We need a desktop robot for classrooms: a screen face on a moving column with six axes. It talks, looks at whoever is speaking, and nods, bows and crouches. No arms. It has to see, hear and speak. We run them ourselves: they go out to schools on loan and every repair lands on our bill. One technician with hand tools should be able to change any motor within an hour, without cutting a wire. Plan on 100 a year, at about €1,500 each for parts and bought-in work.

It stands loose on a desk among books, so keep the base within 260 x 340 mm, the height under 600 mm and the mass under 5 kg. It must be able to face anyone round the desk, and turn a right angle from straight ahead within a second. It mustn't tip over under its own weight in any pose. Some pupil will put a hand on its head: when it stands upright it has to take 50 N straight down, anywhere on top. If somebody pulls the plug it may sink, but it mustn't drop. The teacher needs a way to stop it at once, and no gears or leads may be within reach of fingers. It runs from a 12 V adapter and should draw about 60 W in normal use. Rooms are dry and heated. The face animations are drawn for a 5-inch, 800 x 480 display with a 108 x 65 mm picture, so that's fixed.

We're a small electronics assembly shop: two people at benches with hand tools and simple jigs, and no money for moulds.

## Design

**What the desk and the pupils ask**

Three loads size this robot: its own weight with the column stretched out, a 50 N hand on the head, and quick turns. The display sets the scale. Its glass is 121 x 76 mm and a 32 mm camera board goes above it, so the head becomes 158 x 156 mm and 109 deep.

The six axes are a base swivel (J1), four pitch joints (J2 to J5) and a head swivel (J6). J1 turns 150° to each side and the head 60°. Together that is 210°, so the face reaches every seat without endless rotation. The pitch axes stand 80, 85 and 80 mm apart, which puts the head's centre 369 mm from J2.

**Staying on its feet**

With the column level, which J2's 60° only nearly allows, I estimate 3.7 N m about J2. At 4.3 kg the centre of mass then lies 3.7 / (4.3 x 9.81) = 88 mm from the swivel's axis. The rubber feet give a tipping line 122 mm to the side and 142 mm ahead, on a base of about 258 x 298 mm. A base 226 mm wide, with feet as close to its rim, would have its line at 106 mm. It would stand by itself, but with the column stretched out sideways about 2 N on the head would tip it.

The base plate is 3 mm steel, about 1.6 kg. In aluminium it would save 1.05 kg, and the centre of mass would move out to 116 mm, only 6 mm inside the line. So the plate is ballast as well as chassis.

**Motors without brakes**

Geared servos with brakes would hold every pose, but six of them don't suit €1,500. I take 12 V bus servos with spur gears, each with its own driver and encoder, and rate them at a fifth of stall.

- J2, J3, J4: 10.6 N m stall gives 2.1 rated. Limited to 3 A of 4.4 A, they peak at 7.2. The level column asks about 3.7, 2.5 and 1.4 N m, so the column only passes through that pose.
- J5: the head asks 0.55 kg x 9.81 x 0.124 m = 0.7 N m, against 0.82 rated and 3.7 peak.
- J1: with the column level the inertia is about 0.11 kg m². Reaching 60°/s in 0.3 s takes 0.4 N m. A small 1 N m servo on the axis gives only 0.2 rated and stands where the leads must rise. Beside the axis, through 30:90 teeth, it gives 0.54 rated and 2.7 peak.
- J6: the same servo through 30:48 teeth gives 0.29. The head needs under 0.1 N m to reach 90°/s in 0.2 s.

J1's encoder sits ahead of the 3:1 stage, so two light barriers tell which turn the servo is in.

**Sinking instead of dropping**

Each pitch joint has a cork lining on its idle side, pressed by a wave spring. At J2 to J4, 120 N x 0.4 x 0.020 m gives 0.96 N m; J5 has 40 N and 0.32. When the supply fails or the stop switch opens, a relay drops and lays 0.22 ohm across the servo rail, so the motors brake too. The lining also helps J2 to hold a lean: 2.1 + 0.96 makes about 3 N m, which the controller takes as its limit.

**A fork at every pitch joint**

A single link on the drive side would be simpler. But its plate would stand 53 mm off the middle, and a 50 N hand would then wrench the servo's output with 2.7 N m. So links run on both sides: a turned hub on the servo's horn at the right, and a hollow stub in a 6803 bearing at the left. The bearing's cup floats until a jig has set it in line with the hub.

Inside each nylon link lies a 2 mm aluminium plate with a 40 mm waist. At 7.2 N m that waist sees 7,200 / (2 x 40² / 6) = 13.5 MPa. The section through the hub screws' holes is weaker and sees about 17, where 5052-H32 yields at about 190. Lugs and ribs stop each joint 4° beyond its range.

**Leads through moving joints**

A slip ring would have to pass the servo current and USB. With 150° of swivel, a coil of 2.4 turns in the base post's 34 mm bore does the same. At the pitch joints four 3 mm leads at most pass through the stub's 14 mm bore, lined with a nylon guard, and wind a flat loop round it in the left link. They bend at 3.3 diameters; how many swings they last has to be tested. A junction board in the foot fuses the branches, and the leads of the pitch servos end in plugs behind rear covers.

**Making a hundred without moulds**

- Fifteen kinds of painted shells, blocks and covers would each need a mould. They are printed in PA12 powder instead, with most walls 2 to 3 mm thick, no draft, and bosses, grilles and ribs in one piece. Screws in nylon that come out for a motor change go into brass inserts.
- Posts, wheels, hubs, stubs and cups need round seats that run true. They are turned in 6061, and the wheels are hobbed. The pinions are brass.
- Servo plates, link stiffeners and two retainers are laser-cut aluminium. Base plate and servo sole are laser-cut steel.
- Face panel and coloured rim are PETG filament prints, the panel face down on a textured bed.

Computer, display, camera with microphone, two 40 mm speakers, fan, bearings and servos are bought. The base bearing is shielded and nothing is sealed against water, which dry rooms allow.

**Assembly and repair**

The base is wired in the open on its plate, then covered and screwed from below. Foot, middle block and neck are built aside, each with its servos. The column grows upward: left link, next block, right link. Head chassis, shell and face follow, then the rear covers and side shells.

A pitch servo is unplugged behind its cover and leaves to the right, behind shell, link, hub and lid, while the left link carries the column. The middle block's two servos share one lid, so both right links come off. For J1, two plugs are drawn and four screws free the column from its disc; disc and base cover, with four and six screws more, then lift off, and the speakers in the cover are unplugged. The face comes off by two side screws and the head's shell by four at the rear, which bares J6's servo.

**Check against the brief**

- Six axes, camera, microphone, speakers: met. With one microphone, finding who is speaking rests on the camera: to be tested. Display: met, 5-inch, 800 x 480, behind a window of 110 x 66 mm for the 108 x 65 mm picture.
- Nod, bow and crouch: met, with up to 1.3 N m at J2 to J4 against 2.1 rated, and 0.7 at J5 against 0.82. The reach limit below may still cost some of the bow.
- Base 258 x 298 mm, within 260 x 340: met. Height 530 mm, under 540 with the head tilted, against 600: met.
- Mass 4.3 kg by estimate, against 5: met, to be weighed.
- Facing anyone: met, 210° to each side.
- Right angle within a second: 90 / (60 + 90) = 0.6 s at full speed. With starting and stopping, to be tested.
- No tipping under its own weight: 88 mm against 122 at standstill. With 34 mm to spare, braking is to be tested.
- 50 N on the upright head: with the face straight ahead, the front edge asks 50 x 0.055 = 2.75 N m of J5, under its peak, so it holds briefly; the printed head is to be tested. Missed on the rounded shoulder of a turned head: that comes up to 96 mm ahead of the axis and asks up to 4.8 N m, so J5 gives way. Until then the robot stands, since the feet reach 122 mm; a hand that follows the head down over the side can tip it. J5 must get the large servo, which even at J5's present limit of 2.1 A gives 10.6 x 2.1 / 4.4 = 5.1 N m. The neck has to be redrawn round it, its weight brought into the tipping sum, and the shoulder tried with 50 N, since 5.1 is barely over 4.8.
- Plug pulled: linings and gear drag should hold J2 to J4 up to about 1.3 N m, enough for crouch and bow, and J5 up to 0.45, so a bowed head slowly nods on. Further out the column sinks. To be tested, with worn linings too: 0.1 mm of wear takes a tenth of the springs' force.
- Stop: a switch on the rear panel cuts the motors' supply at once: met. From far out the column then sinks, as with the plug pulled.
- No gears or leads in reach: met. The widest gap at a swivel is 2.5 mm, the vents are 3.5 mm wide, and of the window in the middle block's cheek the link leaves only a corner under 5 mm open.
- 12 V: met. 60 W: servos at rated torque take 48 W, and computer, display, camera and fan 10 W. Speakers and lights come on top, so to be tested.
- Motor change within an hour: to be tested. No wire is cut: met.
- €1,500: not costed; quotes for 100 a year have to be added up before release. Spur-gear servos without brakes, linings and printed shells serve it.
- No moulds, hand tools and jigs: met.

One weak spot is still open, though the brief asks for 50 N only on the upright head: a 50 N hand on a bowed head asks up to 22 N m of J2 and pushes the column down. J2's gears must be shown to survive that, or get a slip clutch, and the buyer has yet to say whether the column may give way. Another can't stay: such a hand can also tip the robot, and with the column stretched out sideways (4.3 x 9.81 x 0.122 - 3.7) / (0.447 - 0.122) = 4.5 N on the head's far end is enough. The brief's 260 mm leaves no room for a wider base, so the controller must keep the column drawn in wherever a hand could still tip it. That reach has to be worked out, and tried with the motors off too; it may cost some of the bow.

The folding blocks can nip a finger, so the controller is to stop a fold as soon as a joint draws more than its pose asks. The force left on a child's finger has to be measured, and if it is too high, the stop lugs must end the fold sooner.

The model that follows still has the medium servo at J5, and neither controller limit is written. I won't release it for schools until all three are done, the weak spot at J2 is settled and the force on a finger is measured.

design.py (build123d, millimetres) builds the pieces and their assembly, and ends with product, the parts list, where each made piece names the folder of its shop programs. Its other words: bodies: what moves as one, the first standing still; joins: how the copies of a body hold; joints: a tree, each at 0 in the pose drawn; couples: gears, screws, belts and cables; cables: drawn only; order: each copy with the way it comes from, and how far; show: about six seconds of the product at work; yearly: how many are made in a year; spec: the ratings, loads, sizes and flows of such a product; drives: what moves each axis; tools: tool points with their payload. Part 1 of 4:

FILE: design.py
"""Desktop classroom robot: a screen face on a column of six axes."""
import functools
import math
from collections import namedtuple

from build123d import *


# ---- general
WALL, SKIN = 2.5, 2  # printed housings; shells of the head and the links
FIT = 0.3  # play on each side of printed and laser-cut pieces
BREAK = 0.4  # lead-in on turned edges
SHEET = 2  # brackets, stiffeners and retainers
PCB = 1.6
CLEAR = {2: 2.4, 2.5: 2.9, 3: 3.4}  # clearance holes
PITCH = {2: 0.4, 2.5: 0.45, 3: 0.5}
SINK = {2: 4.5, 2.5: 5.6, 3: 6.72}  # ISO 10642 heads
HEADS = {("ISO4762", 2): (3.8, 2), ("ISO4762", 2.5): (4.5, 2.5), ("ISO7380", 2.5): (4.7, 1.4), ("ISO7380", 3): (5.7, 1.65), ("ISO7045", 2): (4, 1.6),
         ("TAPPING", 2.2): (4.2, 1.8), ("TAPPING", 2.9): (5.5, 2.4)}  # across and high
PILOT = {2.2: 1.7, 2.9: 2.3}  # holes for thread-forming screws in nylon
PILOT_DEEP, PETG_PILOT = {2.2: 5.6, 2.9: 6.4}, 1.9
INSERT_D, INSERT_L, LONG_INSERT_L, INSERT_HOLE_L = {2: 3, 2.5: 3.5, 3: 4}, 4, 5.7, 6  # heat-set inserts
WASHERS, WASHER_T = {2.5: (6, 2.7), 3: (7, 3.2)}, 0.5  # ISO 7089, outside and bore
NUT_FLATS, NUT_H = 5.5, 2.4  # ISO 4032, M3

# ---- axes
J2_Z, LINK, MID, NECK_H = 83, 80, 85, 46
POSE = {"J2": -3, "J3": 3, "J4": -2, "J5": 1, "J6": -39}  # from upright and straight; positive bows forward
SWING = {"J1": 150, "J2": 60, "J3": 90, "J4": 90, "J5": 45, "J6": 60}  # to each side of upright

# ---- bought units
Servo = namedtuple("Servo", "width nose tail thick horn_d horn_h horn_pcd horn_m hole_x hole_ys hole_m socket face")
LARGE = Servo(33.5, 13.75, 44.75, 44, 26, 4.5, 22, 2.5, 13.5, (12, 41), 2.5, 24, 34)  # J2 to J4
MEDIUM = Servo(28.5, 11.25, 35.25, 34, 20.5, 4, 16, 2, 11, (12, 32), 2.5, 16, 26)  # J5
SMALL = Servo(20, 9.5, 24.5, 23, 16, 3, 12, 2, 8, (-7.5, 22.5), 2, 12, 0)  # J1 and J6
SERVO_R, SERVO_TAP, HORN_GAP, OUTPUT_D = 3, 5, 0.5, 6
PLUG_W, PLUG_T, PLUG_L, PLUG_IN, PLUG_GRIP = 8.5, 3.8, 8, 5, 0.04  # three poles at 2.5
SOCKET_X, SOCKET_L, SOCKET_H, SIDE_SOCKET_Z = 8.7, 9, 5.6, -13
Bearing = namedtuple("Bearing", "bore outside width land")
IDLER_BEARING = Bearing(17, 26, 5, 19.9)  # 6803
NECK_BEARING = Bearing(25, 37, 7, 28.8)  # 6805
BASE_BEARING = Bearing(45, 75, 10, 55)  # 16009
Circlip = namedtuple("Circlip", "groove slot thick lug back lug_w hole gap")
CLIP = Circlip(16.2, 1.1, 1, 3.8, 2.3, 3.4, 1.7, 3.3)  # DIN 471 17 x 1
JOURNAL_OVER, SEAT_UNDER, SEAT_OVER = 0.01, 0.01, 0.02  # on the diameter: pressed journals, pressed seats, sliding seats

# ---- base
RUBBER_D, RUBBER_H, RUBBER_AT = 20, 3, ((113.5, 107), (87, 133.5))  # a foot at each of the eight corners
UNDERPLATE_T, UNDERPLATE_INSET = 3, 7
FLOOR = RUBBER_H + UNDERPLATE_T
BASE_W, BASE_D, BASE_TOP = 263, 303, 35  # to the sharp corners of the slope
BASE_CUT, BASE_CORNER_R, BASE_RUN = 32, 30, 23.5
BASE_TOP_R, BASE_RIM_R, BASE_SLOPE_WALL, BASE_LEDGE = 8, 2.5, 3.5, 13
CEILING = BASE_TOP - WALL
COVER_SCREWS = [(s * x, y) for s in (-1, 1) for x, y in ((118, 0), (102, -123), (102, 123))]
COVER_BOSS_D, RIB_T, RIB_H = 9, 2, 2
COVER_POST_D, COVER_POST_R, RIB_RELIEF = 6, 63, (24, 40)  # four posts carry the cover round the disc; room over the computer's sockets
GRILLES = [(-58, -92), (58, -92)]
GRILLE_RINGS, GRILLE_EYE, GRILLE_BAR, GRILLE_TURN = ((19, 15.8), (13.4, 10.2)), 7.8, 3.4, 45
NOTCH_Y, NOTCH_L, NOTCH_H = 74, 52, 3  # in the left rim; air leaves here, beside the computer
DISC_D, DISC_GAP, DISC_TOP, DISC_BORE = 114, 0.75, 35.5, 58

# ---- inside the base and on its rear panel
SPEAKER_TURNS = (135, -45)
SPEAKER_W, SPEAKER_DEEP, SPEAKER_PITCH, SPEAKER_FLANGE, SPEAKER_RING = 40, 18, 33, 0.8, 2
SPEAKER_Z, SPEAKER_TAG = 26.2, (3, -17.7, -9.25)
GASKET_D, GASKET_BORE, GASKET_T, GASKET_SQUEEZE, GASKET_SEAT_T = 40.4, 35.2, 1.5, 0.5, 1.5
PANEL_Y, PANEL_W, PANEL_H, PANEL_T, PANEL_LAP, PANEL_LIP = 130, 114, 23, 2, 2, 1.6
SWITCH_X, SWITCH_CUT, SWITCH_TABS, SWITCH_DEEP = -10, (19.4, 13), (0, 7), 20  # the cut-out for a 2 mm panel
INLET_X, INLET_CUT, INLET_SCREWS, INLET_PINS, INLET_DEEP = 37, (16.4, 9), 25, 7.2, 16  # XT60 panel plug
BUTTON_X, SERVICE_X = -30, 11  # power button and USB-C service socket
BUSH_D, BUSH_PITCH, BUSH_DEEP, BUSH_RIM_D, BUSH_NUT = 12, 0.75, 14, 14, (14, 2)  # both have an M12 x 0.75 bush; its nut's flats and height
PANEL_TABS, PANEL_TAB_W, PANEL_VENTS = (-INLET_X, 0, INLET_X), 16, (-50, -43)
EXHAUST_L, EXHAUST_PITCH, EXHAUSTS = 44, 7, 5  # slots under the computer
FAN_AT, FAN_W, FAN_T, FAN_PITCH, FAN_BORE, FAN_HUB = (-73, 0), 40, 10, 32, 37.4, 21
FAN_SLOTS = [(0, 34), (-7, 30), (7, 30), (-14, 20), (14, 20)]
VENT_W = 3.5
SPACER_D, SPACER_H = 5, 6
BOARD_Z = FLOOR + SPACER_H
COMPUTER_AT, COMPUTER_SIZE, COMPUTER_T = (-44.5, 82), (85, 56), 1.4
COMPUTER_HOLES = [(x, y) for x in (-39, 19) for y in (-24.5, 24.5)]  # 58 x 49
COMPUTER_USBS, COMPUTER_HEADER = ((45, -19, 5.5), (45, -1, 5.5)), (-10, 24.5, 10)
POWER_AT, POWER_SIZE = (73, 38), (48, 136)
POWER_HOLES = [(x, y) for x in (-20, 20) for y in (-64, -10, 64)]
POWER_PORTS = {"inlet": (-21, 54), "usb": (-24, 41), "column": (-24, 28), "signals": (-24, 14.5), "stop": (2, 63), "button": (11, 63),
               "computer": (14, -37), "amplifier": (-18, -55.5), "J1": (-9, -68), "right barrier": (1.5, -68), "left barrier": (11, -68)}
AMP_AT, AMP_SIZE = (-73, -46), (42, 38)
AMP_HOLES = [(x, y) for x in (-17, 17) for y in (-15, 15)]
AMP_PORTS = {"computer": (-6, 14.5), "supply": (17, 6), "fan": (7, 14.5), "left": (7, -14), "right": (-7, -14)}
BOARD_HOLE, BOARD_R, HEADER_H, SOCKET_UP = 2.7, 2, 6, 2.3  # HEADER_H: upright sockets; SOCKET_UP: the middle of lying ones
POLE_PITCH = 5  # XT30 plugs and the inlet's terminal
SPEAKER_POLE_PITCH = 2.5  # the speakers' JST EH plugs; the amplifier's supply and the fan have JST PH

# ---- swivel drives
MODULE, PRESSURE_ANGLE, BACKLASH = 1, 20, 0.1
PINION_TEETH, BASE_TEETH, NECK_TEETH, GEAR_W = 30, 90, 48, 5
BASE_CENTRES, NECK_CENTRES = (MODULE * (PINION_TEETH + z) / 2 for z in (BASE_TEETH, NECK_TEETH))
BASE_BEARING_Z, WHEEL_TOP, WHEEL_BODY_D, WHEEL_BORE, WHEEL_PCD = 16, 32, 86.6, 68, 81
POST_D, POST_FOOT_H, POST_SHOULDER_D, POST_BORE = 58, 7, 52, 34
POST_PCD, POST_TOP_PCD, POST_SLOT_W, POST_SLOT_H, POST_SLOT_TURN = 46, 39.5, 21, 3.5, 45
HARNESS_PAD, HARNESS_PAD_AT = (10, 20), 22
DOWEL_D, DOWEL_L, SHORT_DOWEL_L, DOWEL_SEAT, DOWEL_SLIP, DOWEL_PILOT, DOWEL_DEEP = 3, 8, 6, 2.98, 3.05, 2.8, 6
WHEEL_TEETH_FROM = WHEEL_TOP - GEAR_W - 1
OUTER_RETAINER_D, TAP_DEPTH = 88, 6.5
BRACKET_W, BRACKET_HOLE_X, BRACKET_HOLE_Y = 44, 16.5, 16
DOWEL_SLOT = (4.2, 3.2)  # the bracket's second dowel stands in a slot that points at the first
DISC_RELIEF = 1  # over the pinion and the wheel's teeth
VANE_R, VANE_ANGLE, BARRIER_TURNS = 48.5, 170, (-130, -50)
BARRIER_R, BARRIER_W, BARRIER_ARM, BARRIER_SLOT, BARRIER_FOOT, BARRIER_PITCH = 53, 6, (5, 3.5), 4, (24, 2), 17
STOP_R, STOP_W, STOP_H, STOP_BEYOND = 52, 5, 3.5, 4  # lugs that end each joint, degrees beyond its range
COVER_STOP_L, COVER_STOP_H = 16, 7

# ---- column; blocks and links are built with z along their joint's axis and y up the column
BLOCK_R, BLOCK_HALF, BLOCK_EDGE_R, CHEEK = 36.5, 39, 2, 3
LID_Z = BLOCK_HALF - CHEEK
FOOT_RISE, FOOT_DROP = 3.5, J2_Z - DISC_TOP
FOOT_SCREW_Y, FOOT_SCREW_UP, FOOT_TAB = 22, 5.5, (17.5, 11.5)
DISC_LUG_T, DISC_LUG_W, DISC_LUG_H = 12, 16, 10.5
CHEEK_WINDOW_AT, CHEEK_WINDOW = (-22.5, 18), (11, 20)
LUG_X, LUG_Y, LUG_EDGE, LUG_DEEP = 26.5, 9, 4, 8  # servo plates' screws
SERVO_SKEW = 24  # the middle block's two servos lie tail beside tail
STOP_RIB_RS, STOP_RIB_ANGLE, STOP_RIB_H, STOP_LUG_R = (31.3, 33.7), 15, 8, 31.5  # stops of the pitch joints
LID_RIB_RS, LID_RIB_ANGLE = (30.5, 33.5), 30  # the drive side's stops take the servo's whole torque
Hatch = namedtuple("Hatch", "low high right screws")  # a rear cover reaches from y = low to high, and from the left cheek to z = right
# the foot's and the middle block's cover begin at the seam on the crown
FOOT_HATCH, MIDDLE_HATCH, NECK_HATCH = Hatch(-35, 50, 24, (-30.5, 10)), Hatch(-6, 130, 24, (12, 73)), Hatch(-24, 6, 16, (-3,))
HATCH_BOSS_W, HATCH_BOSS_XS, HATCH_SEAT_X, HATCH_SCREW_IN, HATCH_LEDGE = 8, (27.5, 32.5), 34.5, 5, (6, 2)
FOOT_BOSS_X = 28.5  # the foot's bosses end with their inserts, so that the junction board's plugs pass under them
JUNCTION_AT, JUNCTION_SIZE, JUNCTION_HOLES = (22, -11, -5), (56, 30), [(-24, -4), (24, -4)]
JUNCTION_PORTS = {"J3": (22.2, 15), "J4": (11.1, 15), "chain": (0, 15), "head": (-10.6, 15), "J2": (-21.2, 15),
                  "column": (1, -16.5), "signals": (14, -15)}
JUNCTION_BAR = (17.3, 2.5, 8)  # its face toward the servo, thickness and width
WAIST_R, FLANGE_D, FLANGE_FROM, FLANGE_TOP, FLANGE_R = 35.5, 104, 37.5, 43.5, 4.5
WAIST_FROM, DECK_FROM, DECK_TOP, DECK_BORE = 17, 36, 40, 32
SIDE_IN, WEB_IN, WEB_OUT, SEAM, SIDE_OUT, SEAM_GAP = 40.5, 48, 52, 54, 64, 0.4
SIDE_SCREW_X, SIDE_SCREW_Y, SIDE_BORE, SIDE_SEAT, SIDE_BOSS_D = 29.5, 10, 5, 60.5, 8.5
STIFFENER_R, STIFFENER_WAIST, PEG_D, PEG_X = 25, 40, 4, 14
STIFFENER_TOP = WEB_OUT + SHEET
HUB_FLANGE_D, HUB_FLANGE_FROM, HUB_PCD, SPIGOT_D, HUB_FLOOR, HUB_BORE = 46, 48, 39, 31, 3, 10
GUIDE_L, GUIDE_W, GUIDE_MOUTH, GUIDE_TIP = 4, 7, 2.6, -26  # the fork that holds the harness in the middle block

# ---- idlers: a stub and a cup with a bearing, a wave spring and a friction lining between them; z points out of the block
STUB_BORE, STUB_SHOULDER_D, STUB_MOUTH_D, STUB_END, STUB_THROAT = 14, 19.6, 27, 34, 46.5
IDLER_Z, CUP_D, CUP_FLANGE_D, CUP_SEAT_Z, CUP_LIP_BORE = 37, 30, 61, 44, 21
CUP_PCD, CUP_HOLE, CUP_BOSS_D, CUP_FLOAT = 54, 3.5, 7.5, 0.75  # the cup floats until it is in line with the servo
CUP_TOP = CUP_SEAT_Z + SHEET
LINING_BORE, LINING_T = 34, 1
WAVE_D, WAVE_BORE, WAVE_T, WAVES, WAVE_FREE, WAVE_INTO = 25.6, 21.4, 0.25, 4, 3, 0.2  # a turn gives 40 N at its fitted height of 2
WAVE_TURNS, LIGHT_WAVE_TURNS = 3, 1  # J2 to J4; J5
GUARD_WALL, GUARD_FINGERS, GUARD_SLIT, BARB, BARB_L, BEAD = 0.9, 6, (1, 11), 0.7, 1.3, 0.8  # cable guards

# ---- head; z = 0 is its underside, on the swivel's axis
HEAD_W, HEAD_H, HEAD_R, HEAD_FRONT, HEAD_BACK, FRONT_EDGE_R, BACK_EDGE_R = 158, 156, 50, 55, 54, 5.5, 10
HEAD_D = HEAD_FRONT + HEAD_BACK
FRAME_D, COLLAR_D, COLLAR_H, COLLAR_BLEND, COLLAR_FLARE, FLOOR_SLOT = 10, 105, 2.5, 6, 60, 31
HEAD_VENT, HEAD_VENTS, HEAD_VENT_PITCH = (32, 2), 5, 5
RIM_W, FACE_W, LEDGE_W = 146, 140, 136
FACE_FRONT, FACE_BACK, RIM_PROUD, RIM_FOOT = -0.5, -3, 0.2, 1.2
WINDOW, WINDOW_Y = (110, 66), -4.5
CAMERA_AT, CAMERA_D, CAMERA_BOARD, CAMERA_PITCH, CAMERA_Z = (0, 57), 19, 32, 28, -12
MIC_AT, MIC_SLOT, LAMP_AT, LAMP_D, LAMP_Z = (12.8, 57), (3.8, 1.6), (-43, 57), 10, -13
DISPLAY_GLASS, DISPLAY_T, DISPLAY_PITCH, DISPLAY_Z = (121, 76), 5, (113, 85), -9
DISPLAY_USB = (14, 18)
TONGUE_W, TONGUE_T, TONGUE_TIP = 30, 5, 33  # of the frame, on the chassis' floor
FACE_SCREWS, FACE_BOSS_Z, BOSS_D = [(x, y) for x in (-27, 27) for y in (-60, 60)], -9, 6
TEMPLE_Y, TEMPLE_Z, TEMPLE_TAB = 23, -14.5, (5, 9)  # the screw on each side of the head
EAR_Y, EAR_R, EAR_SLOT, EAR_BRIDGE, EAR_BRIDGE_TURN, EAR_TIP = -3, 14, 3.6, 3.6, 32, 15.5
EAR_BOARD_X, EAR_SIZE, EAR_RISE, EAR_HOLES, EAR_LEDS = 68.5, (44, 42), 4, [(-18, 0), (18, 0)], 6
EAR_PORT = (0, 21)

# ---- head swivel and chassis
NECK_POST_D, NECK_POST_PCD, NECK_POST_T, NECK_SHOULDER_D, NECK_BORE, NECK_MOUTH_D = 50, 40, 2.5, 28.4, 14, 24
NECK_BEARING_Z, NECK_POST_TOP, NECK_GEAR_Z, NECK_WHEEL_PCD = 4.5, 14, 16, 19.5
NECK_STOP_R, NECK_STOP_L, NECK_LUG_L = 37, 22, 8
NECK_SEAT_TOP = NECK_BEARING_Z + NECK_BEARING.width
NECK_RETAINER_D, NECK_RETAINER_BORE, NECK_RETAINER_PCD, NECK_CUP_D = 56, 33, 50, 41
PLINTH_TOP = NECK_SEAT_TOP - SHEET
HEAD_SERVO_Z = NECK_GEAR_Z + GEAR_W + HORN_GAP
TOWER_YS, TOWER_W, TOWER_PLATE_W = (-22, 32), 10, 24
CHASSIS_W, CHASSIS_T, CHASSIS_FRONT, CHASSIS_H = 60, 3, 41, 122
GUSSET_FROM, SPINE_DEEP = 22, 4
REAR_SCREWS = [(x, z) for x in (-20, 20) for z in (20, 116)]
HUB_Z, HUB_SIZE, HUB_STAND = 80, (58, 50), 5
HUB_HOLES = [(x, y) for x in (-25, 25) for y in (-21, 21)]
HUB_PORTS = {"computer": (0, -20), "camera": (-8, 20), "lamp": (-23.5, 8), "left": (-23.5, -7), "right": (23.5, -7), "display": (10, 20)}

# ---- cables
LEAD_D, CORE_D, RIBBON_D, WIRE_D, FINE_WIRE_D, LANE, BEND = 3, 2.3, 1.6, 1.1, 0.8, 1.65, 3.3  # BEND: radius in diameters
FLOOR_RUN, CEILING_RUN, BLOCK_RUN, FORK_RUN, LINK_RUN, NECK_RUN = FLOOR + 1.7, CEILING - RIB_H - 1.7, -20.2, -30.5, 58, -10
COIL_R, COIL_PITCH, COIL_CORNERS = 12.5, 10, 19  # J1's coil in the swivel post, eight corners to a turn
COIL_STRANDS = ((-8.9, 0), (-6.1, 3), (-3.6, 5.5))  # lane in the post's slot, and height in the coil
FACE_LOOP_W, FACE_LOOP_Z, FACE_LOOP_XS = 24, 50, {"display": 12, "camera": -10, "lamp": -20}  # the face's leads hang in loops above the head's gears
LOOP = [(0, 0), (0, 27), (25, 21), (26, -13), (0, -29), (-26, -13), (-24, 18), (-16, LINK / 2)]  # round each stub, to the link's middle

UP, DOWN = (Align.CENTER, Align.CENTER, Align.MIN), (Align.CENTER, Align.CENTER, Align.MAX)


# ======================================================================== shared features
def level(z):
    return Plane.XY.offset(z)


def circle_of(pcd, start=45, count=4):
    return [(pcd / 2 * math.cos(a), pcd / 2 * math.sin(a)) for a in (math.radians(start + 360 * k / count) for k in range(count))]


def grid_of(width, height, x=0, y=0):
    return [(x + a * width / 2, y + b * height / 2) for a in (-1, 1) for b in (-1, 1)]


def at_height(z, points):
    return [(x, y, z) for x, y in points]


def shifted(origin, points):
    return [(origin[0] + x, origin[1] + y) for x, y in points]


def half_section(profile):
    """The face to revolve, from (radius, z) corners."""
    with BuildSketch(Plane.XZ) as section:
        with BuildLine():
            Polyline(*profile, close=True)
        make_face()
    return section.sketch


def sector(inside, outside, start, angle):
    with BuildSketch() as piece:
        with BuildLine():
            inner, outer = CenterArc((0, 0), inside, start, angle), CenterArc((0, 0), outside, start, angle)
            Line(inner @ 0, outer @ 0)
            Line(inner @ 1, outer @ 1)
        make_face()
    return piece.sketch


def tap_drill_depth(d, depth):
    return depth + 3 * PITCH[d]


def drilled_hole(d, depth):
    """Down from z = 0, with the drill's point."""
    with BuildPart() as hole:
        revolve(half_section([(0, 0), (d / 2, 0), (d / 2, -depth), (0, -depth - 0.3 * d)]), Axis.Z)
    return hole.part


def tapped_hole(d, depth):
    with BuildPart() as hole:
        add(drilled_hole(d - PITCH[d], tap_drill_depth(d, depth)))
        Cylinder(d / 2, depth, align=DOWN)
    return hole.part


def tooth_gaps(teeth):
    """The gaps of an involute wheel; a tooth lies on +x."""
    pitch_r = MODULE * teeth / 2
    base_r, root_r, over_r = pitch_r * math.cos(math.radians(PRESSURE_ANGLE)), pitch_r - 1.25 * MODULE, pitch_r + 1.2 * MODULE
    involute = lambda r: math.tan(a := math.acos(min(base_r / r, 1))) - a
    half = lambda r: (math.pi * MODULE / 2 + BACKLASH) / (2 * pitch_r) - involute(pitch_r) + involute(r)
    radii = [root_r + (over_r - root_r) * k / 5 for k in range(6)]
    left, right = ([(r * math.cos(half(r)), s * r * math.sin(half(r))) for r in radii] for s in (1, -1))
    with BuildSketch() as gap:
        with BuildLine():
            Spline(*left)
            Line(left[-1], right[-1])
            Spline(*right)
            ThreePointArc(right[0], (root_r, 0), left[0])
        make_face()
    with BuildSketch() as gaps:
        with PolarLocations(0, teeth, start_angle=180 / teeth):
            add(gap.sketch)
    return gaps.sketch


def tip_radius(teeth):
    return MODULE * (teeth + 2) / 2


def stop_places(radius, lug, joint):
    """The two fixed stops for a lug that stands at the angle lug when the swivel is straight."""
    turn = SWING[joint] + STOP_BEYOND + math.degrees(STOP_W / radius)
    return [Rot(0, 0, lug + s * turn) * Pos(radius, 0) for s in (-1, 1)]


def ring_plate(outside, bore, holes, d):
    with BuildPart() as ring:
        with BuildSketch():
            Circle(outside / 2)
            Circle(bore / 2, mode=Mode.SUBTRACT)
            with Locations(*holes):
                Circle(d / 2, mode=Mode.SUBTRACT)
        extrude(amount=SHEET)
    return ring.part


def bare_board(size, holes, rise=0):
    with BuildPart() as board:
        with BuildSketch():
            with Locations((0, rise)):
                RectangleRounded(*size, BOARD_R)
            with Locations(*holes):
                Circle(BOARD_HOLE / 2, mode=Mode.SUBTRACT)
        extrude(amount=PCB)
    return board.part


# ======================================================================== base
def base_plan(z, inset=0.0):
    """The base's rounded octagon at height z of the slope, set in evenly."""
    run = BASE_RUN * (z - FLOOR) / (BASE_TOP - FLOOR) + inset
    with BuildSketch(level(z)) as plan:
        Rectangle(BASE_W - 2 * run, BASE_D - 2 * run)
        chamfer(plan.vertices(), BASE_CUT - (2 - math.sqrt(2)) * inset)
        fillet(plan.vertices(), BASE_CORNER_R - inset)
    return plan.sketch


def grille_slots():
    with BuildSketch() as slots:
        for outside, inside in GRILLE_RINGS:
            Circle(outside)
            Circle(inside, mode=Mode.SUBTRACT)
        Circle(GRILLE_EYE)
        Rectangle(SPEAKER_W, GRILLE_BAR, rotation=GRILLE_TURN, mode=Mode.SUBTRACT)
        Rectangle(2 * GRILLE_EYE + 1, GRILLE_BAR, rotation=-GRILLE_TURN, mode=Mode.SUBTRACT)
    return slots.sketch


SPEAKER_SCREWS = [p for g in GRILLES for p in shifted(g, circle_of(SPEAKER_PITCH * math.sqrt(2), 0))]


def make_base_cover():
    seat = SPEAKER_Z + SPEAKER_RING + GASKET_T - GASKET_SQUEEZE
    with BuildSketch() as stops:  # the swivel's stops
        with Locations(*[place * Pos(-STOP_W / 2, 0) for place in stop_places(STOP_R, 90, "J1")]):
            Rectangle(COVER_STOP_L, STOP_W, align=(Align.MIN, Align.CENTER))
    with BuildPart() as room:
        loft([base_plan(FLOOR + WALL, BASE_SLOPE_WALL), base_plan(CEILING, BASE_SLOPE_WALL)])
        fillet(room.edges().group_by(Axis.Z)[-1], BASE_TOP_R - WALL)
        extrude(base_plan(FLOOR, BASE_LEDGE), WALL)
        with Locations(*at_height(FLOOR, COVER_SCREWS)):
            Cylinder(COVER_BOSS_D / 2, BASE_TOP, align=UP, mode=Mode.SUBTRACT)
        with Locations(*[place * Pos(COVER_POST_R - STOP_R, 0, FLOOR) for place in stop_places(STOP_R, 90, "J1")],
                       *at_height(FLOOR, circle_of(2 * COVER_POST_R)[:2])):  # posts on the underplate: under each stop, and two behind
            Cylinder(COVER_POST_D / 2, BASE_TOP, align=UP, mode=Mode.SUBTRACT)
        with Locations((0, PANEL_Y - PANEL_T - PANEL_LIP, FLOOR)):  # surround of the port panel
            Box(PANEL_W + 2 * WALL, BASE_CUT, BASE_TOP, align=(Align.CENTER, Align.MIN, Align.MIN), mode=Mode.SUBTRACT)
        with BuildSketch(level(CEILING)):  # ribs
            Rectangle(BASE_W, RIB_T)
            Rectangle(RIB_T, BASE_D)
            Circle(DISC_D / 2 + DISC_GAP + WALL)
            add(stops.sketch)
            with Locations((0, -BASE_CENTRES)):
                Circle(tip_radius(PINION_TEETH) + 2, mode=Mode.SUBTRACT)
            with Locations((RIB_T, DISC_D / 2 - WALL)):
                Rectangle(*RIB_RELIEF, align=(Align.MAX, Align.MIN), mode=Mode.SUBTRACT)
        extrude(amount=-RIB_H, mode=Mode.SUBTRACT)
        with Locations(*at_height(seat, GRILLES)):
            Cylinder(SPEAKER_W / 2 + 1.5, BASE_TOP, align=UP, mode=Mode.SUBTRACT)
        with Locations(*at_height(SPEAKER_Z + SPEAKER_FLANGE, SPEAKER_SCREWS)):
            Cylinder(BOSS_D / 2, BASE_TOP, align=UP, mode=Mode.SUBTRACT)
    with BuildPart() as cover:
        loft([base_plan(FLOOR), base_plan(BASE_TOP)])
        fillet(cover.edges().group_by(Axis.Z)[-1], BASE_TOP_R)
        fillet(cover.edges().group_by(Axis.Z)[0], BASE_RIM_R)
        add(room.part, mode=Mode.SUBTRACT)
        with Locations((-BASE_W / 2, NOTCH_Y, FLOOR)):
            Box(2 * (BASE_LEDGE + 1), NOTCH_L, NOTCH_H, align=UP, mode=Mode.SUBTRACT)
        with Locations((0, 0, BASE_TOP)):
            Hole(DISC_D / 2 + DISC_GAP)
        extrude(Pos(0, 0, WHEEL_TOP - 0.5) * stops.sketch, COVER_STOP_H, dir=(0, 0, -1))
        with Locations(*at_height(BASE_TOP - SKIN, GRILLES)):  # the room under each grille, and the gasket's seat
            Cylinder(GRILLE_RINGS[0][0] + FIT, BASE_TOP - SKIN - seat - GASKET_SEAT_T, align=DOWN, mode=Mode.SUBTRACT)
            Cylinder(GASKET_BORE / 2, SPEAKER_DEEP, align=DOWN, mode=Mode.SUBTRACT)
        with BuildSketch(level(BASE_TOP)):
            with Locations(*GRILLES):
                add(grille_slots())
        extrude(amount=-SKIN, mode=Mode.SUBTRACT)
        with Locations(*at_height(SPEAKER_Z + SPEAKER_FLANGE, SPEAKER_SCREWS)):
            Cylinder(PILOT[2.9] / 2, PILOT_DEEP[2.9], align=UP, mode=Mode.SUBTRACT)
        with Locations(*at_height(FLOOR, COVER_SCREWS)):
            Cylinder(INSERT_D[3] / 2, INSERT_HOLE_L + 1, align=UP, mode=Mode.SUBTRACT)
        with Locations((0, PANEL_Y + PANEL_LIP, FLOOR)):  # niche, opening and groove of the port panel
            Box(PANEL_W - 2 * PANEL_LAP, BASE_CUT, BASE_TOP, align=(Align.CENTER, Align.MIN, Align.MIN), mode=Mode.SUBTRACT)
        with Locations((0, PANEL_Y - PANEL_T / 2, FLOOR)):
            Box(PANEL_W - 2 * PANEL_LAP, 4 * PANEL_T, PANEL_H - PANEL_LAP, align=UP, mode=Mode.SUBTRACT)
            Box(PANEL_W + 2 * FIT, PANEL_T + FIT, PANEL_H + FIT, align=UP, mode=Mode.SUBTRACT)
    return cover.part


BASE_SERVO = Pos(0, -BASE_CENTRES, RUBBER_H + SMALL.thick) * Rot(0, 0, 180)
BRACKET_AT = (0, -BASE_CENTRES - (SMALL.tail - SMALL.nose) / 2)  # under the middle of the swivel servo
BRACKET_SCREWS = grid_of(2 * BRACKET_HOLE_X, 2 * BRACKET_HOLE_Y, *BRACKET_AT)
BRACKET_DOWELS = shifted(BRACKET_AT, [(-BRACKET_HOLE_X, 0), (BRACKET_HOLE_X, 0)])
BARRIERS = [Rot(0, 0, turn) * Pos(BARRIER_R, 0, FLOOR) for turn in BARRIER_TURNS]
BARRIER_SCREWS = [tuple((place * Pos(0, s * BARRIER_PITCH / 2)).position)[:2] for place in BARRIERS for s in (-1, 1)]
RUBBER_FEET = [p for x, y in RUBBER_AT for p in grid_of(2 * x, 2 * y)]
FAN_SCREWS = grid_of(FAN_PITCH, FAN_PITCH, *FAN_AT)
BOARD_SCREWS = shifted(POWER_AT, POWER_HOLES) + shifted(AMP_AT, AMP_HOLES)
COMPUTER_SCREWS = shifted(COMPUTER_AT, COMPUTER_HOLES)
POST_SCREWS, DOWELS = circle_of(POST_PCD, 0), circle_of(POST_PCD, POST_SLOT_TURN + 90, 2)


def underplate_blank():
    """The underplate's outline and cut openings, on z = 0."""
    with BuildSketch() as blank:
        add(Pos(0, 0, -FLOOR) * base_plan(FLOOR, UNDERPLATE_INSET))
        with Locations(BRACKET_AT):  # the swivel servo stands in this window
            RectangleRounded(SMALL.width + 2 * FIT, SMALL.nose + SMALL.tail + 2 * FIT, 1.5, mode=Mode.SUBTRACT)
        for y, length in FAN_SLOTS:
            with Locations((FAN_AT[0], FAN_AT[1] + y)):
                SlotOverall(length, VENT_W, mode=Mode.SUBTRACT)
        with Locations((COMPUTER_AT[0] + COMPUTER_HEADER[0], COMPUTER_AT[1])):
            with GridLocations(0, EXHAUST_PITCH, 1, EXHAUSTS):
                SlotOverall(EXHAUST_L, VENT_W, mode=Mode.SUBTRACT)
        with Locations(*[(x, PANEL_Y - PANEL_T / 2) for x in PANEL_TABS]):  # the port panel's tabs stand in these
            Rectangle(PANEL_TAB_W + 2 * FIT, PANEL_T + FIT, mode=Mode.SUBTRACT)
    return blank.sketch


def make_underplate():
    with BuildPart() as plate:
        extrude(underplate_blank(), UNDERPLATE_T)
        with Locations(*[Location((x, y, 0), (180, 0, 0)) for x, y in COVER_SCREWS + POST_SCREWS + FAN_SCREWS]):
            CounterSinkHole(CLEAR[3] / 2, SINK[3] / 2, counter_sink_angle=90)
        for points, d in ((BRACKET_SCREWS + BARRIER_SCREWS + BOARD_SCREWS + COMPUTER_SCREWS, 2.5), (DOWELS + BRACKET_DOWELS, DOWEL_SEAT)):
            with Locations(*points):
                Hole(d / 2)
    return plate.part


def make_port_panel():  # the cover's groove holds its top and ends, and tabs in the underplate its lower edge
    with BuildPart() as panel:
        with BuildSketch():
            RectangleRounded(PANEL_W, PANEL_H, 1)
            with Locations(*[(-x, -PANEL_H / 2) for x in PANEL_TABS]):
                Rectangle(PANEL_TAB_W, UNDERPLATE_T - FIT, align=(Align.CENTER, Align.MAX))
            with Locations((-BUTTON_X, 0), (-SERVICE_X, 0)):
                Circle((BUSH_D + FIT) / 2, mode=Mode.SUBTRACT)
            with Locations((-SWITCH_X, 0)):
                Rectangle(*SWITCH_CUT, mode=Mode.SUBTRACT)
            with Locations((-INLET_X, 0)):
                RectangleRounded(*INLET_CUT, 1, mode=Mode.SUBTRACT)
                with GridLocations(INLET_SCREWS, 0, 2, 1):
                    Circle(CLEAR[3] / 2, mode=Mode.SUBTRACT)
            with Locations(*[(-x, 0) for x in PANEL_VENTS]):
                SlotOverall(PANEL_H - 9, VENT_W, rotation=90, mode=Mode.SUBTRACT)
        extrude(amount=-PANEL_T)
    return panel.part


def make_speaker_gasket():
    with BuildPart() as gasket:
        with BuildSketch():
            Circle(GASKET_D / 2)
            Circle(GASKET_BORE / 2, mode=Mode.SUBTRACT)
        extrude(amount=GASKET_T)
    return gasket.part


def make_power_board():
    return bare_board(POWER_SIZE, POWER_HOLES)


def make_amplifier_board():
    return bare_board(AMP_SIZE, AMP_HOLES)


# ======================================================================== base swivel, J1
BASE_SEAT_TOP = BASE_BEARING_Z + BASE_BEARING.width


def swivel_post_profile():
    journal, foot, bore = (BASE_BEARING.bore + JOURNAL_OVER) / 2, POST_D / 2, POST_BORE / 2
    return [(foot - BREAK, FLOOR), (foot, FLOOR + BREAK), (foot, FLOOR + POST_FOOT_H), (POST_SHOULDER_D / 2, BASE_BEARING_Z),
            (journal, BASE_BEARING_Z),
            (journal, BASE_SEAT_TOP - BREAK), (journal - BREAK, BASE_SEAT_TOP), (bore + BREAK, BASE_SEAT_TOP), (bore, BASE_SEAT_TOP - BREAK),
            (bore, FLOOR + BREAK), (bore + BREAK, FLOOR)]


def make_swivel_post():
    with BuildPart() as post:
        revolve(half_section(swivel_post_profile()), Axis.Z)
        with Locations((0, 0, FLOOR)):  # the harness comes in through this slot
            Box(2 * POST_D, POST_SLOT_W, POST_SLOT_H, rotation=(0, 0, POST_SLOT_TURN), align=UP, mode=Mode.SUBTRACT)
        with Locations(*at_height(FLOOR, POST_SCREWS)):
            add(tapped_hole(3, TAP_DEPTH), rotation=(180, 0, 0), mode=Mode.SUBTRACT)
        with Locations(*at_height(FLOOR, DOWELS)):
            add(drilled_hole(DOWEL_PILOT, DOWEL_DEEP + 1), rotation=(180, 0, 0), mode=Mode.SUBTRACT)
            Cylinder(DOWEL_SLIP / 2, DOWEL_DEEP, align=UP, mode=Mode.SUBTRACT)
        with Locations(*at_height(BASE_SEAT_TOP, circle_of(POST_TOP_PCD))):
            add(tapped_hole(2.5, TAP_DEPTH), mode=Mode.SUBTRACT)
    return post.part


def make_harness_pad():  # grips the leads in the post's slot, so that their twist doesn't reach the plugs
    with BuildPart() as pad:
        with BuildSketch():
            RectangleRounded(*HARNESS_PAD, 1)
        extrude(amount=GASKET_T)
    return pad.part


def swivel_wheel_profile():
    seat, body, tip, bore = (BASE_BEARING.outside - SEAT_UNDER) / 2, WHEEL_BODY_D / 2, tip_radius(BASE_TEETH), WHEEL_BORE / 2
    return [(body - BREAK, BASE_BEARING_Z), (body, BASE_BEARING_Z + BREAK), (body, WHEEL_TEETH_FROM), (tip, WHEEL_TEETH_FROM), (tip, WHEEL_TOP),
            (bore + BREAK, WHEEL_TOP), (bore, WHEEL_TOP - BREAK),
            (bore, BASE_SEAT_TOP), (seat, BASE_SEAT_TOP), (seat, BASE_BEARING_Z + BREAK), (seat + BREAK, BASE_BEARING_Z)]


def make_swivel_wheel():
    with BuildPart() as wheel:
        revolve(half_section(swivel_wheel_profile()), Axis.Z)
        extrude(tooth_gaps(BASE_TEETH), WHEEL_TOP + 1, dir=(0, 0, 1), mode=Mode.SUBTRACT)
        with Locations(*at_height(WHEEL_TOP, circle_of(WHEEL_PCD))):
            add(tapped_hole(3, TAP_DEPTH), mode=Mode.SUBTRACT)
        with Locations(*at_height(BASE_BEARING_Z, circle_of(WHEEL_PCD, 0))):
            add(tapped_hole(2.5, TAP_DEPTH), rotation=(180, 0, 0), mode=Mode.SUBTRACT)
    return wheel.part


def make_outer_retainer():  # its vane passes two light barriers, which tell in which of its turns the swivel servo stands
    with BuildPart() as retainer:
        add(ring_plate(OUTER_RETAINER_D, WHEEL_BORE, circle_of(WHEEL_PCD, 0), CLEAR[2.5]))
        extrude(sector(OUTER_RETAINER_D / 2 - 1, VANE_R, -90 - VANE_ANGLE / 2, VANE_ANGLE), SHEET, dir=(0, 0, 1))
    return retainer.part


def inner_retainer_profile():
    rim, bore = POST_SHOULDER_D / 2, POST_BORE / 2
    return [(rim, 0), (rim, SHEET), (bore + BREAK, SHEET), (bore, SHEET - BREAK), (bore, BREAK), (bore + BREAK, 0)]


def make_inner_retainer():  # turned flush with the post's bore, in which the harness coils
    with BuildPart() as retainer:
        revolve(half_section(inner_retainer_profile()), Axis.Z)
        with Locations(*circle_of(POST_TOP_PCD)):
            Hole(CLEAR[2.5] / 2)
    return retainer.part


def pinion_profile():
    tip, pocket, top = tip_radius(PINION_TEETH), SMALL.horn_d / 2 + 0.03, HORN_GAP + GEAR_W
    return [(tip, HORN_GAP), (tip, top), (OUTPUT_D / 2, top), (OUTPUT_D / 2, SMALL.horn_h), (pocket, SMALL.horn_h), (pocket, HORN_GAP + BREAK),
            (pocket + BREAK, HORN_GAP)]


def make_pinion():
    with BuildPart() as pinion:
        revolve(half_section(pinion_profile()), Axis.Z)
        extrude(tooth_gaps(PINION_TEETH), 2 * GEAR_W, dir=(0, 0, 1), mode=Mode.SUBTRACT)
        with Locations(*at_height(HORN_GAP + GEAR_W, circle_of(SMALL.horn_pcd))):
            CounterSinkHole(CLEAR[2] / 2, SINK[2] / 2, counter_sink_angle=90)
    return pinion.part


def servo_holes(servo):
    return [(s * servo.hole_x, y) for y in servo.hole_ys for s in (-1, 1)]


SOLE_SCREWS = [(x, -BASE_CENTRES - y) for x, y in servo_holes(SMALL)]


def swivel_bracket_blank():
    with BuildSketch() as blank:
        with Locations(BRACKET_AT):
            RectangleRounded(BRACKET_W, BRACKET_W, LUG_EDGE)
        with Locations(BRACKET_DOWELS[1]):
            SlotOverall(*DOWEL_SLOT, mode=Mode.SUBTRACT)
    return blank.sketch


def make_swivel_bracket():  # a flat sole under the underplate; dowels and the servo's countersunk screws set the mesh of the teeth
    with BuildPart() as bracket:
        extrude(swivel_bracket_blank(), SHEET)
        for points, d in ((SOLE_SCREWS, 2), (BRACKET_SCREWS, 2.5)):
            with Locations(*[Location((x, y, 0), (180, 0, 0)) for x, y in points]):
                CounterSinkHole(CLEAR[d] / 2, SINK[d] / 2, counter_sink_angle=90)
        with Locations(BRACKET_DOWELS[0]):
            Hole(DOWEL_SLIP / 2)
    return bracket.part


FOOT_SCREWS = [Location((s * BLOCK_HALF, y, DISC_TOP + FOOT_SCREW_UP), (0, s * 90, 0)) for s in (-1, 1) for y in (-FOOT_SCREW_Y, FOOT_SCREW_Y)]
DISC_INSERTS = [place * Pos(0, 0, -CHEEK) for place in FOOT_SCREWS]


def make_swivel_disc():
    with BuildPart() as disc:
        with Locations((0, 0, DISC_TOP)):
            Cylinder(DISC_D / 2, DISC_TOP - WHEEL_TOP - DISC_RELIEF, align=DOWN)
        fillet(disc.edges().group_by(Axis.Z)[-1], 0.8)
        with Locations((0, 0, WHEEL_TOP)):  # seat on the wheel and pilot
            Cylinder(WHEEL_BODY_D / 2, DISC_RELIEF, align=UP)
            Cylinder(WHEEL_BORE / 2 - FIT, 2, align=DOWN)
        chamfer(disc.edges().group_by(Axis.Z)[0], 0.5)
        with Locations((0, STOP_R, WHEEL_TOP + DISC_RELIEF)):  # stop lug
            Box(STOP_W, STOP_W, STOP_H + DISC_RELIEF, align=DOWN)
        # lugs in the foot's corners: its cheeks spring onto them, and the disc's screws go through them into the wheel
        with Locations(*at_height(DISC_TOP, grid_of(2 * LID_Z - DISC_LUG_T, 2 * (BLOCK_R - WALL - FIT) - DISC_LUG_W))):
            Box(DISC_LUG_T, DISC_LUG_W, DISC_LUG_H, align=UP)
        chamfer(disc.edges().group_by(Axis.Z)[-1], 0.8)
        with Locations(*DISC_INSERTS):
            Cylinder(INSERT_D[3] / 2, INSERT_HOLE_L + 1, align=DOWN, mode=Mode.SUBTRACT)
        Hole(DISC_BORE / 2)
        with Locations(*circle_of(WHEEL_PCD)):
            Hole(CLEAR[3] / 2)
    return disc.part


# ======================================================================== blocks, J2 to J5
# A station is a pitch joint in a block. The straight link lies along the -y of its axis, and the servo's tail along the y of its place.
Station = namedtuple("Station", "joint servo axis place")


def station(joint, servo, y, turn, skew=0):
    return Station(joint, servo, Pos(0, y) * Rot(0, 0, turn), Pos(0, y) * Rot(0, 0, turn + skew))


FOOT_STATIONS = [station("J2", LARGE, 0, 180)]
MIDDLE_STATIONS = [station("J3", LARGE, 0, 0, SERVO_SKEW), station("J4", LARGE, MID, 180, SERVO_SKEW)]
NECK_STATIONS = [station("J5", MEDIUM, 0, 0)]
PLATE_SCREWS, LID_SCREWS = grid_of(2 * LUG_X, 2 * LUG_Y), [(-LUG_X, 0), (LUG_X, 0)]
CUP_SCREWS = circle_of(CUP_PCD, 90, 3)
REARWARD = Rot(0, 90, 0)
JUNCTION = Pos(*JUNCTION_AT) * REARWARD


def stadium(length, inset=0.0):
    with BuildSketch() as outline:
        with Locations((0, length / 2)):
            SlotCenterToCenter(length, 2 * (BLOCK_R - inset), rotation=90)
    return outline.sketch


def middle_outline(inset=0.0):
    return stadium(MID, inset)


def foot_outline(inset=0.0):
    with BuildSketch() as outline:
        with Locations((0, FOOT_RISE)):
            Circle(BLOCK_R - inset)
            Rectangle(2 * (BLOCK_R - inset), FOOT_RISE + FOOT_DROP, align=(Align.CENTER, Align.MAX))
    return outline.sketch


def foot_opening(inset=0.0):
    """The foot's open side: two corner tabs stay for the screws into the disc."""
    with BuildSketch() as outline:
        add(foot_outline(WALL + inset))
        with Locations(*[(s * BLOCK_R, -FOOT_DROP) for s in (-1, 1)]):
            Rectangle(2 * (BLOCK_R - FOOT_TAB[0] + inset), 2 * (FOOT_TAB[1] + inset), mode=Mode.SUBTRACT)
    return outline.sketch


def neck_outline(inset=0.0):
    with BuildSketch() as outline:
        Circle(BLOCK_R - inset)
    return outline.sketch


def harness_guide():
    """A fork on the idler's cheek; the leads snap in past its barbs."""
    with BuildPart() as guide:
        with BuildSketch(Plane.XZ.offset(-MID / 2)):
            inner, outer, barb = GUIDE_W / 2, GUIDE_W / 2 + RIB_T, GUIDE_MOUTH / 2
            Polygon((inner, -LID_Z), (outer, -LID_Z), (outer, GUIDE_TIP), (inner, GUIDE_TIP), (barb, GUIDE_TIP - 1), (barb, GUIDE_TIP - 1.8),
                    (inner, GUIDE_TIP - 1.8), align=None)
            mirror(about=Plane.YZ)
        extrude(amount=GUIDE_L / 2, both=True)
    return guide.part


def stop_ribs(stations, radii=STOP_RIB_RS, angle=STOP_RIB_ANGLE):
    """Two ribs for each joint, on both sides of the block; the lug in each link's liner runs between them."""
    with BuildSketch() as ribs:
        for joint, _, axis, _ in stations:
            turn = SWING[joint] + STOP_BEYOND + math.degrees(math.asin(STOP_W / 2 / STOP_LUG_R))
            for start in (turn, -turn - angle):
                add(axis * sector(*radii, start - 90, angle))
    return ribs.sketch


def block(outline, opening, stations, edge_r):
    """A tub that is open on the drive side, with two lugs for each servo and three bosses for each idler's cup."""
    with BuildPart() as tub:
        extrude(Pos(0, 0, -BLOCK_HALF) * outline(0), 2 * BLOCK_HALF)
        rims = tub.edges().group_by(Axis.Z)
        fillet([e for e in rims[0] + rims[-1] if e.center().Y > 1 - FOOT_DROP], edge_r)
        extrude(Pos(0, 0, -LID_Z) * outline(WALL), 2 * LID_Z, mode=Mode.SUBTRACT)
        extrude(Pos(0, 0, LID_Z) * opening, CHEEK, mode=Mode.SUBTRACT)
        extrude(Pos(0, 0, -BLOCK_HALF) * stop_ribs(stations), STOP_RIB_H, dir=(0, 0, -1))
        for _, servo, axis, place in stations:
            with BuildSketch(level(servo.face)):
                with Locations(*[place * Pos(s * BLOCK_R, 0) for s in (-1, 1)]):
                    Rectangle(2 * (BLOCK_R - LUG_X + LUG_EDGE + 0.5), 2 * (LUG_Y + LUG_EDGE + 0.5))
                add(outline(WALL / 2), mode=Mode.INTERSECT)
            extrude(amount=-LUG_DEEP)
            with Locations(place * Pos(0, 0, servo.face)):
                with Locations(*PLATE_SCREWS, *LID_SCREWS):
                    Cylinder(INSERT_D[3] / 2, INSERT_HOLE_L, align=DOWN, mode=Mode.SUBTRACT)
            with Locations(axis * Pos(0, 0, -CUP_SEAT_Z)):
                Cylinder(CUP_D / 2 + CUP_FLOAT, CUP_SEAT_Z - LID_Z, align=UP, mode=Mode.SUBTRACT)
                with Locations(*CUP_SCREWS):
                    Cylinder(CUP_BOSS_D / 2, CUP_SEAT_Z - BLOCK_HALF, align=UP)
                    Cylinder(INSERT_D[2.5] / 2, INSERT_HOLE_L, align=UP, mode=Mode.SUBTRACT)
    return tub.part

def hatch_screws(hatch):
    """Where a rear cover lies on its bosses; z points to the rear."""
    return [Pos(HATCH_BOSS_XS[1], y, z) * REARWARD for y in hatch.screws for z in (HATCH_SCREW_IN - LID_Z, hatch.right - HATCH_SCREW_IN)]


def hatch_wall(outline, hatch, gap, over=0.0):
    """The stretch of a block's wall that a rear cover takes, with a pad at each screw."""
    with BuildPart() as wall:
        with BuildSketch(level(gap - LID_Z)):
            add(outline(-over))
            add(outline(WALL), mode=Mode.SUBTRACT)
            with Locations((gap, hatch.low + gap)):
                Rectangle(2 * BLOCK_R, hatch.high - hatch.low - 2 * gap, align=(Align.MIN, Align.MIN), mode=Mode.INTERSECT)
        extrude(amount=LID_Z + hatch.right - 2 * gap)
        with Locations(*hatch_screws(hatch)):
            Box(2 * (HATCH_SCREW_IN - gap), HATCH_BOSS_W + 2 * (FIT - gap), HATCH_SEAT_X - HATCH_BOSS_XS[1], align=UP)
    return wall.part


def opened(body, outline, hatch, crown=None, inner=HATCH_BOSS_XS[0]):
    """The block with its rear hatch, through which the plugs are reached; a ledge lies under the seam on the crown."""
    outer, reach = HATCH_BOSS_XS[1], HATCH_SCREW_IN + HATCH_BOSS_W / 2
    with BuildPart() as tub:
        add(body)
        for z, deep in ((-LID_Z, reach), (hatch.right - reach, reach + HATCH_BOSS_W / 2)):
            with BuildSketch(level(z)):  # bosses
                with Locations(*[(inner, y) for y in hatch.screws]):
                    Rectangle(BLOCK_R - inner, HATCH_BOSS_W, align=(Align.MIN, Align.CENTER))
                add(outline(WALL / 2), mode=Mode.INTERSECT)
            extrude(amount=deep)
        if crown:
            with Locations((0, crown - WALL / 2, -LID_Z)):
                Box(HATCH_LEDGE[0], WALL / 2 + HATCH_LEDGE[1], LID_Z + hatch.right, align=(Align.CENTER, Align.MAX, Align.MIN))
        add(hatch_wall(outline, hatch, 0, 1), mode=Mode.SUBTRACT)
        with Locations(*hatch_screws(hatch)):
            Cylinder(INSERT_D[2.5] / 2, outer - inner, align=DOWN, mode=Mode.SUBTRACT)
    return tub.part


def rear_cover(outline, hatch):
    with BuildPart() as cover:
        add(hatch_wall(outline, hatch, FIT))
        with Locations(*[place * Pos(0, 0, BLOCK_R - HATCH_BOSS_XS[1]) for place in hatch_screws(hatch)]):
            CounterBoreHole(CLEAR[2.5] / 2, SINK[2.5] / 2, BLOCK_R - HATCH_SEAT_X, BLOCK_R - HATCH_BOSS_XS[1])
    return cover.part


def make_foot_cover():
    return rear_cover(foot_outline, FOOT_HATCH)


def make_middle_cover():
    return rear_cover(middle_outline, MIDDLE_HATCH)


def make_neck_cover():
    return rear_cover(neck_outline, NECK_HATCH)


def make_junction_board():
    return bare_board(JUNCTION_SIZE, JUNCTION_HOLES)


def make_foot():
    face, thick, width = JUNCTION_BAR
    bar_y, band = JUNCTION_AT[1] + JUNCTION_HOLES[0][1], FOOT_HATCH.right + FIT
    with BuildPart() as foot:
        add(opened(block(foot_outline, foot_opening(), FOOT_STATIONS, BLOCK_EDGE_R), foot_outline, FOOT_HATCH, FOOT_RISE + BLOCK_R, FOOT_BOSS_X))
        with Locations((face, bar_y, band + thick)):  # a bar from the cheek to the rear wall carries the junction board
            Box(thick, width, LID_Z + band + thick, align=(Align.MIN, Align.CENTER, Align.MAX))
            Box(BLOCK_R - WALL / 2 - face, width, thick, align=(Align.MIN, Align.CENTER, Align.MAX))
        with Locations(*[JUNCTION * Pos(*p) for p in JUNCTION_HOLES]):
            Cylinder(CUP_BOSS_D / 2, JUNCTION_AT[0] - face, align=DOWN)
            Cylinder(INSERT_D[2.5] / 2, JUNCTION_AT[0] - face, align=DOWN, mode=Mode.SUBTRACT)
        with Locations(*[Location((x, FOOT_SCREW_UP - FOOT_DROP, s * BLOCK_HALF), (90 - s * 90, 0, 0)) for s in (-1, 1)
                         for x in (-FOOT_SCREW_Y, FOOT_SCREW_Y)]):
            CounterSinkHole(CLEAR[3] / 2, SINK[3] / 2, CHEEK, 90)
    return foot.part


def make_middle_block():
    with BuildPart() as middle:
        add(opened(block(middle_outline, middle_outline(WALL), MIDDLE_STATIONS, BLOCK_EDGE_R), middle_outline, MIDDLE_HATCH, MID + BLOCK_R))
        add(harness_guide())
        with BuildSketch(level(-BLOCK_HALF)):  # window in the idler's cheek, half hidden by the link
            with Locations(CHEEK_WINDOW_AT):
                RectangleRounded(*CHEEK_WINDOW, 1)
        extrude(amount=CHEEK, mode=Mode.SUBTRACT)
    return middle.part


def make_neck():
    with BuildPart() as turret:  # upright, z from the nod axis
        with Locations((0, 0, FLANGE_FROM)):
            Cylinder(FLANGE_D / 2, FLANGE_TOP - FLANGE_FROM, align=UP)
        fillet(turret.edges().group_by(Axis.Z)[0], FLANGE_R)
        fillet(turret.edges().group_by(Axis.Z)[-1], 0.8)
        Cylinder(WAIST_R, FLANGE_FROM, align=UP)
        Cylinder(BLOCK_R - WALL / 2, 2 * BLOCK_HALF, rotation=(0, 90, 0), mode=Mode.SUBTRACT)
        with BuildSketch(level(FLANGE_TOP)):  # dished top and the post's pilot
            Circle(FLANGE_D / 2 - FLANGE_R)
            Circle(NECK_POST_D / 2 + WALL, mode=Mode.SUBTRACT)
            Circle(NECK_POST_D / 2 + FIT)
            with Locations(*stop_places(NECK_STOP_R, -90, "J6")):  # ribs that end the head's swivel
                Rectangle(NECK_STOP_L, STOP_W, mode=Mode.SUBTRACT)
        extrude(amount=DECK_TOP - FLANGE_TOP, mode=Mode.SUBTRACT)
    with BuildPart() as waist:
        with Locations((0, 0, DECK_FROM)):
            Cylinder(WAIST_R - WALL, DECK_FROM - WAIST_FROM, align=DOWN)
            Cylinder(DECK_BORE / 2, DECK_TOP - DECK_FROM, align=UP)
            with Locations(*circle_of(NECK_POST_PCD)):
                Cylinder(INSERT_D[3] / 2, DECK_TOP - DECK_FROM, align=UP)
    with BuildPart() as neck:
        add(block(neck_outline, neck_outline(WALL), NECK_STATIONS, 0.6))
        with Locations(Plane.YZ.location.inverse()):
            add(turret.part)
            add(waist.part, mode=Mode.SUBTRACT)
    return opened(neck.part, neck_outline, NECK_HATCH)


def hub_cup(servo):
    """Inside radius of a drive hub: room for the heads of the horn screws."""
    return servo.horn_pcd / 2 + 2.5


def lid(outline, stations):
    with BuildPart() as cover:
        extrude(Pos(0, 0, LID_Z) * outline, CHEEK)
        extrude(Pos(0, 0, BLOCK_HALF) * stop_ribs(stations, LID_RIB_RS, LID_RIB_ANGLE), STOP_RIB_H, dir=(0, 0, 1))
        for _, servo, _, place in stations:
            seat = servo.face + SHEET
            with Locations(place):
                if seat < LID_Z:
                    with Locations(*at_height(seat, LID_SCREWS)):
                        Cylinder(LUG_EDGE, LID_Z - seat, align=UP)
                else:  # pockets for screw heads
                    with Locations(*at_height(LID_Z, PLATE_SCREWS + servo_holes(servo))):
                        Cylinder(3.1, 1.9, align=UP, mode=Mode.SUBTRACT)
                Hole(hub_cup(servo) + 3)
                with Locations(*at_height(BLOCK_HALF, LID_SCREWS)):
                    CounterSinkHole(CLEAR[3] / 2, SINK[3] / 2, counter_sink_angle=90)
    return cover.part


def make_foot_lid():
    return lid(foot_opening(FIT), FOOT_STATIONS)


def make_middle_lid():
    return lid(middle_outline(WALL + FIT), MIDDLE_STATIONS)


def make_neck_lid():
    return lid(neck_outline(WALL + FIT), NECK_STATIONS)


def servo_plate(servo):
    with BuildPart() as plate:
        with BuildSketch() as blank:
            RectangleRounded(2 * (LUG_X + LUG_EDGE), 2 * (LUG_Y + LUG_EDGE), LUG_EDGE)
            Circle(servo.horn_d / 2 + 6)
            RectangleRounded(servo.width, servo.tail, SERVO_R, align=(Align.CENTER, Align.MIN))
            Circle(servo.horn_d / 2 + 1, mode=Mode.SUBTRACT)
            for points, d in ((PLATE_SCREWS + LID_SCREWS, CLEAR[3]), (servo_holes(servo), CLEAR[servo.hole_m])):
                with Locations(*points):
                    Circle(d / 2, mode=Mode.SUBTRACT)
        extrude(amount=SHEET)
    return plate.part


def make_large_servo_plate():
    return servo_plate(LARGE)


def make_medium_servo_plate():
    return servo_plate(MEDIUM)


# ======================================================================== side links
def flange_profile(start):
    """The end that hubs and stubs share: a flange and a spigot for the stiffener."""
    rim, spigot = HUB_FLANGE_D / 2, (SPIGOT_D - FIT) / 2
    return [(rim - BREAK, start), (rim, start + BREAK), (rim, WEB_OUT - BREAK), (rim - BREAK, WEB_OUT), (spigot, WEB_OUT),
            (spigot, SEAM - BREAK), (spigot - BREAK, SEAM)]


def hub_profile(servo):
    cup, horn, pocket = hub_cup(servo), servo.face + servo.horn_h, servo.horn_d / 2 + 0.03
    return [(cup + 2 - BREAK, horn - 1), (cup + 2, horn - 1 + BREAK), (cup + 2, HUB_FLANGE_FROM), *flange_profile(HUB_FLANGE_FROM),
            (cup + BREAK, SEAM), (cup, SEAM - BREAK), (cup, horn + HUB_FLOOR),
            (HUB_BORE / 2, horn + HUB_FLOOR), (HUB_BORE / 2, horn), (pocket, horn), (pocket, horn - 1 + BREAK), (pocket + BREAK, horn - 1)]


def drive_hub(servo):
    with BuildPart() as hub:
        revolve(half_section(hub_profile(servo)), Axis.Z)
        for points, d in ((circle_of(HUB_PCD), 3), (circle_of(servo.horn_pcd), CLEAR[servo.horn_m])):
            with Locations(*points):
                Hole(d / 2)
    return hub.part


def make_large_hub():
    return drive_hub(LARGE)


def make_medium_hub():
    return drive_hub(MEDIUM)


# The wave spring pushes the bearing's outer ring out of its cup, and so draws the stub's lining against the cup's flange.
# At 0.4 on a radius of 20, three turns drag with 0.96 N m and one with 0.32.
STUB_FLANGE_FROM, IDLER_TOP = CUP_TOP + LINING_T, IDLER_Z + IDLER_BEARING.width


def stub_profile():
    journal, shoulder, bore, mouth, end = (IDLER_BEARING.bore + JOURNAL_OVER) / 2, STUB_SHOULDER_D / 2, STUB_BORE / 2, STUB_MOUTH_D / 2, STUB_END
    return [(journal - BREAK, end), (journal, end + BREAK), (journal, IDLER_TOP), (shoulder, IDLER_TOP), (shoulder, STUB_FLANGE_FROM),
            *flange_profile(STUB_FLANGE_FROM), (mouth + BREAK, SEAM), (mouth, SEAM - BREAK), (mouth, STUB_THROAT + mouth - bore), (bore, STUB_THROAT),
            (bore, end + BREAK / 2), (bore + BREAK / 2, end)]


def make_idler_stub():  # hollow, with a bell mouth for the harness
    with BuildPart() as stub:
        revolve(half_section(stub_profile()), Axis.Z)
        with BuildSketch(level(IDLER_Z)):  # groove for DIN 471 17 x 1
            Circle(STUB_SHOULDER_D / 2)
            Circle(CLIP.groove / 2, mode=Mode.SUBTRACT)
        extrude(amount=-CLIP.slot, mode=Mode.SUBTRACT)
        with Locations(*circle_of(HUB_PCD)):
            Hole(3 / 2)
    return stub.part


def bearing_cup_profile():
    seat, body, rim, lip, mouth = (IDLER_BEARING.outside + SEAT_OVER) / 2, CUP_D / 2, CUP_FLANGE_D / 2, CUP_LIP_BORE / 2, IDLER_Z - 0.5
    return [(body - BREAK, mouth), (body, mouth + BREAK), (body, CUP_SEAT_Z), (rim, CUP_SEAT_Z), (rim, CUP_TOP), (lip + BREAK, CUP_TOP),
            (lip, CUP_TOP - BREAK), (lip, CUP_SEAT_Z), (seat, CUP_SEAT_Z), (seat, mouth + BREAK), (seat + BREAK, mouth)]
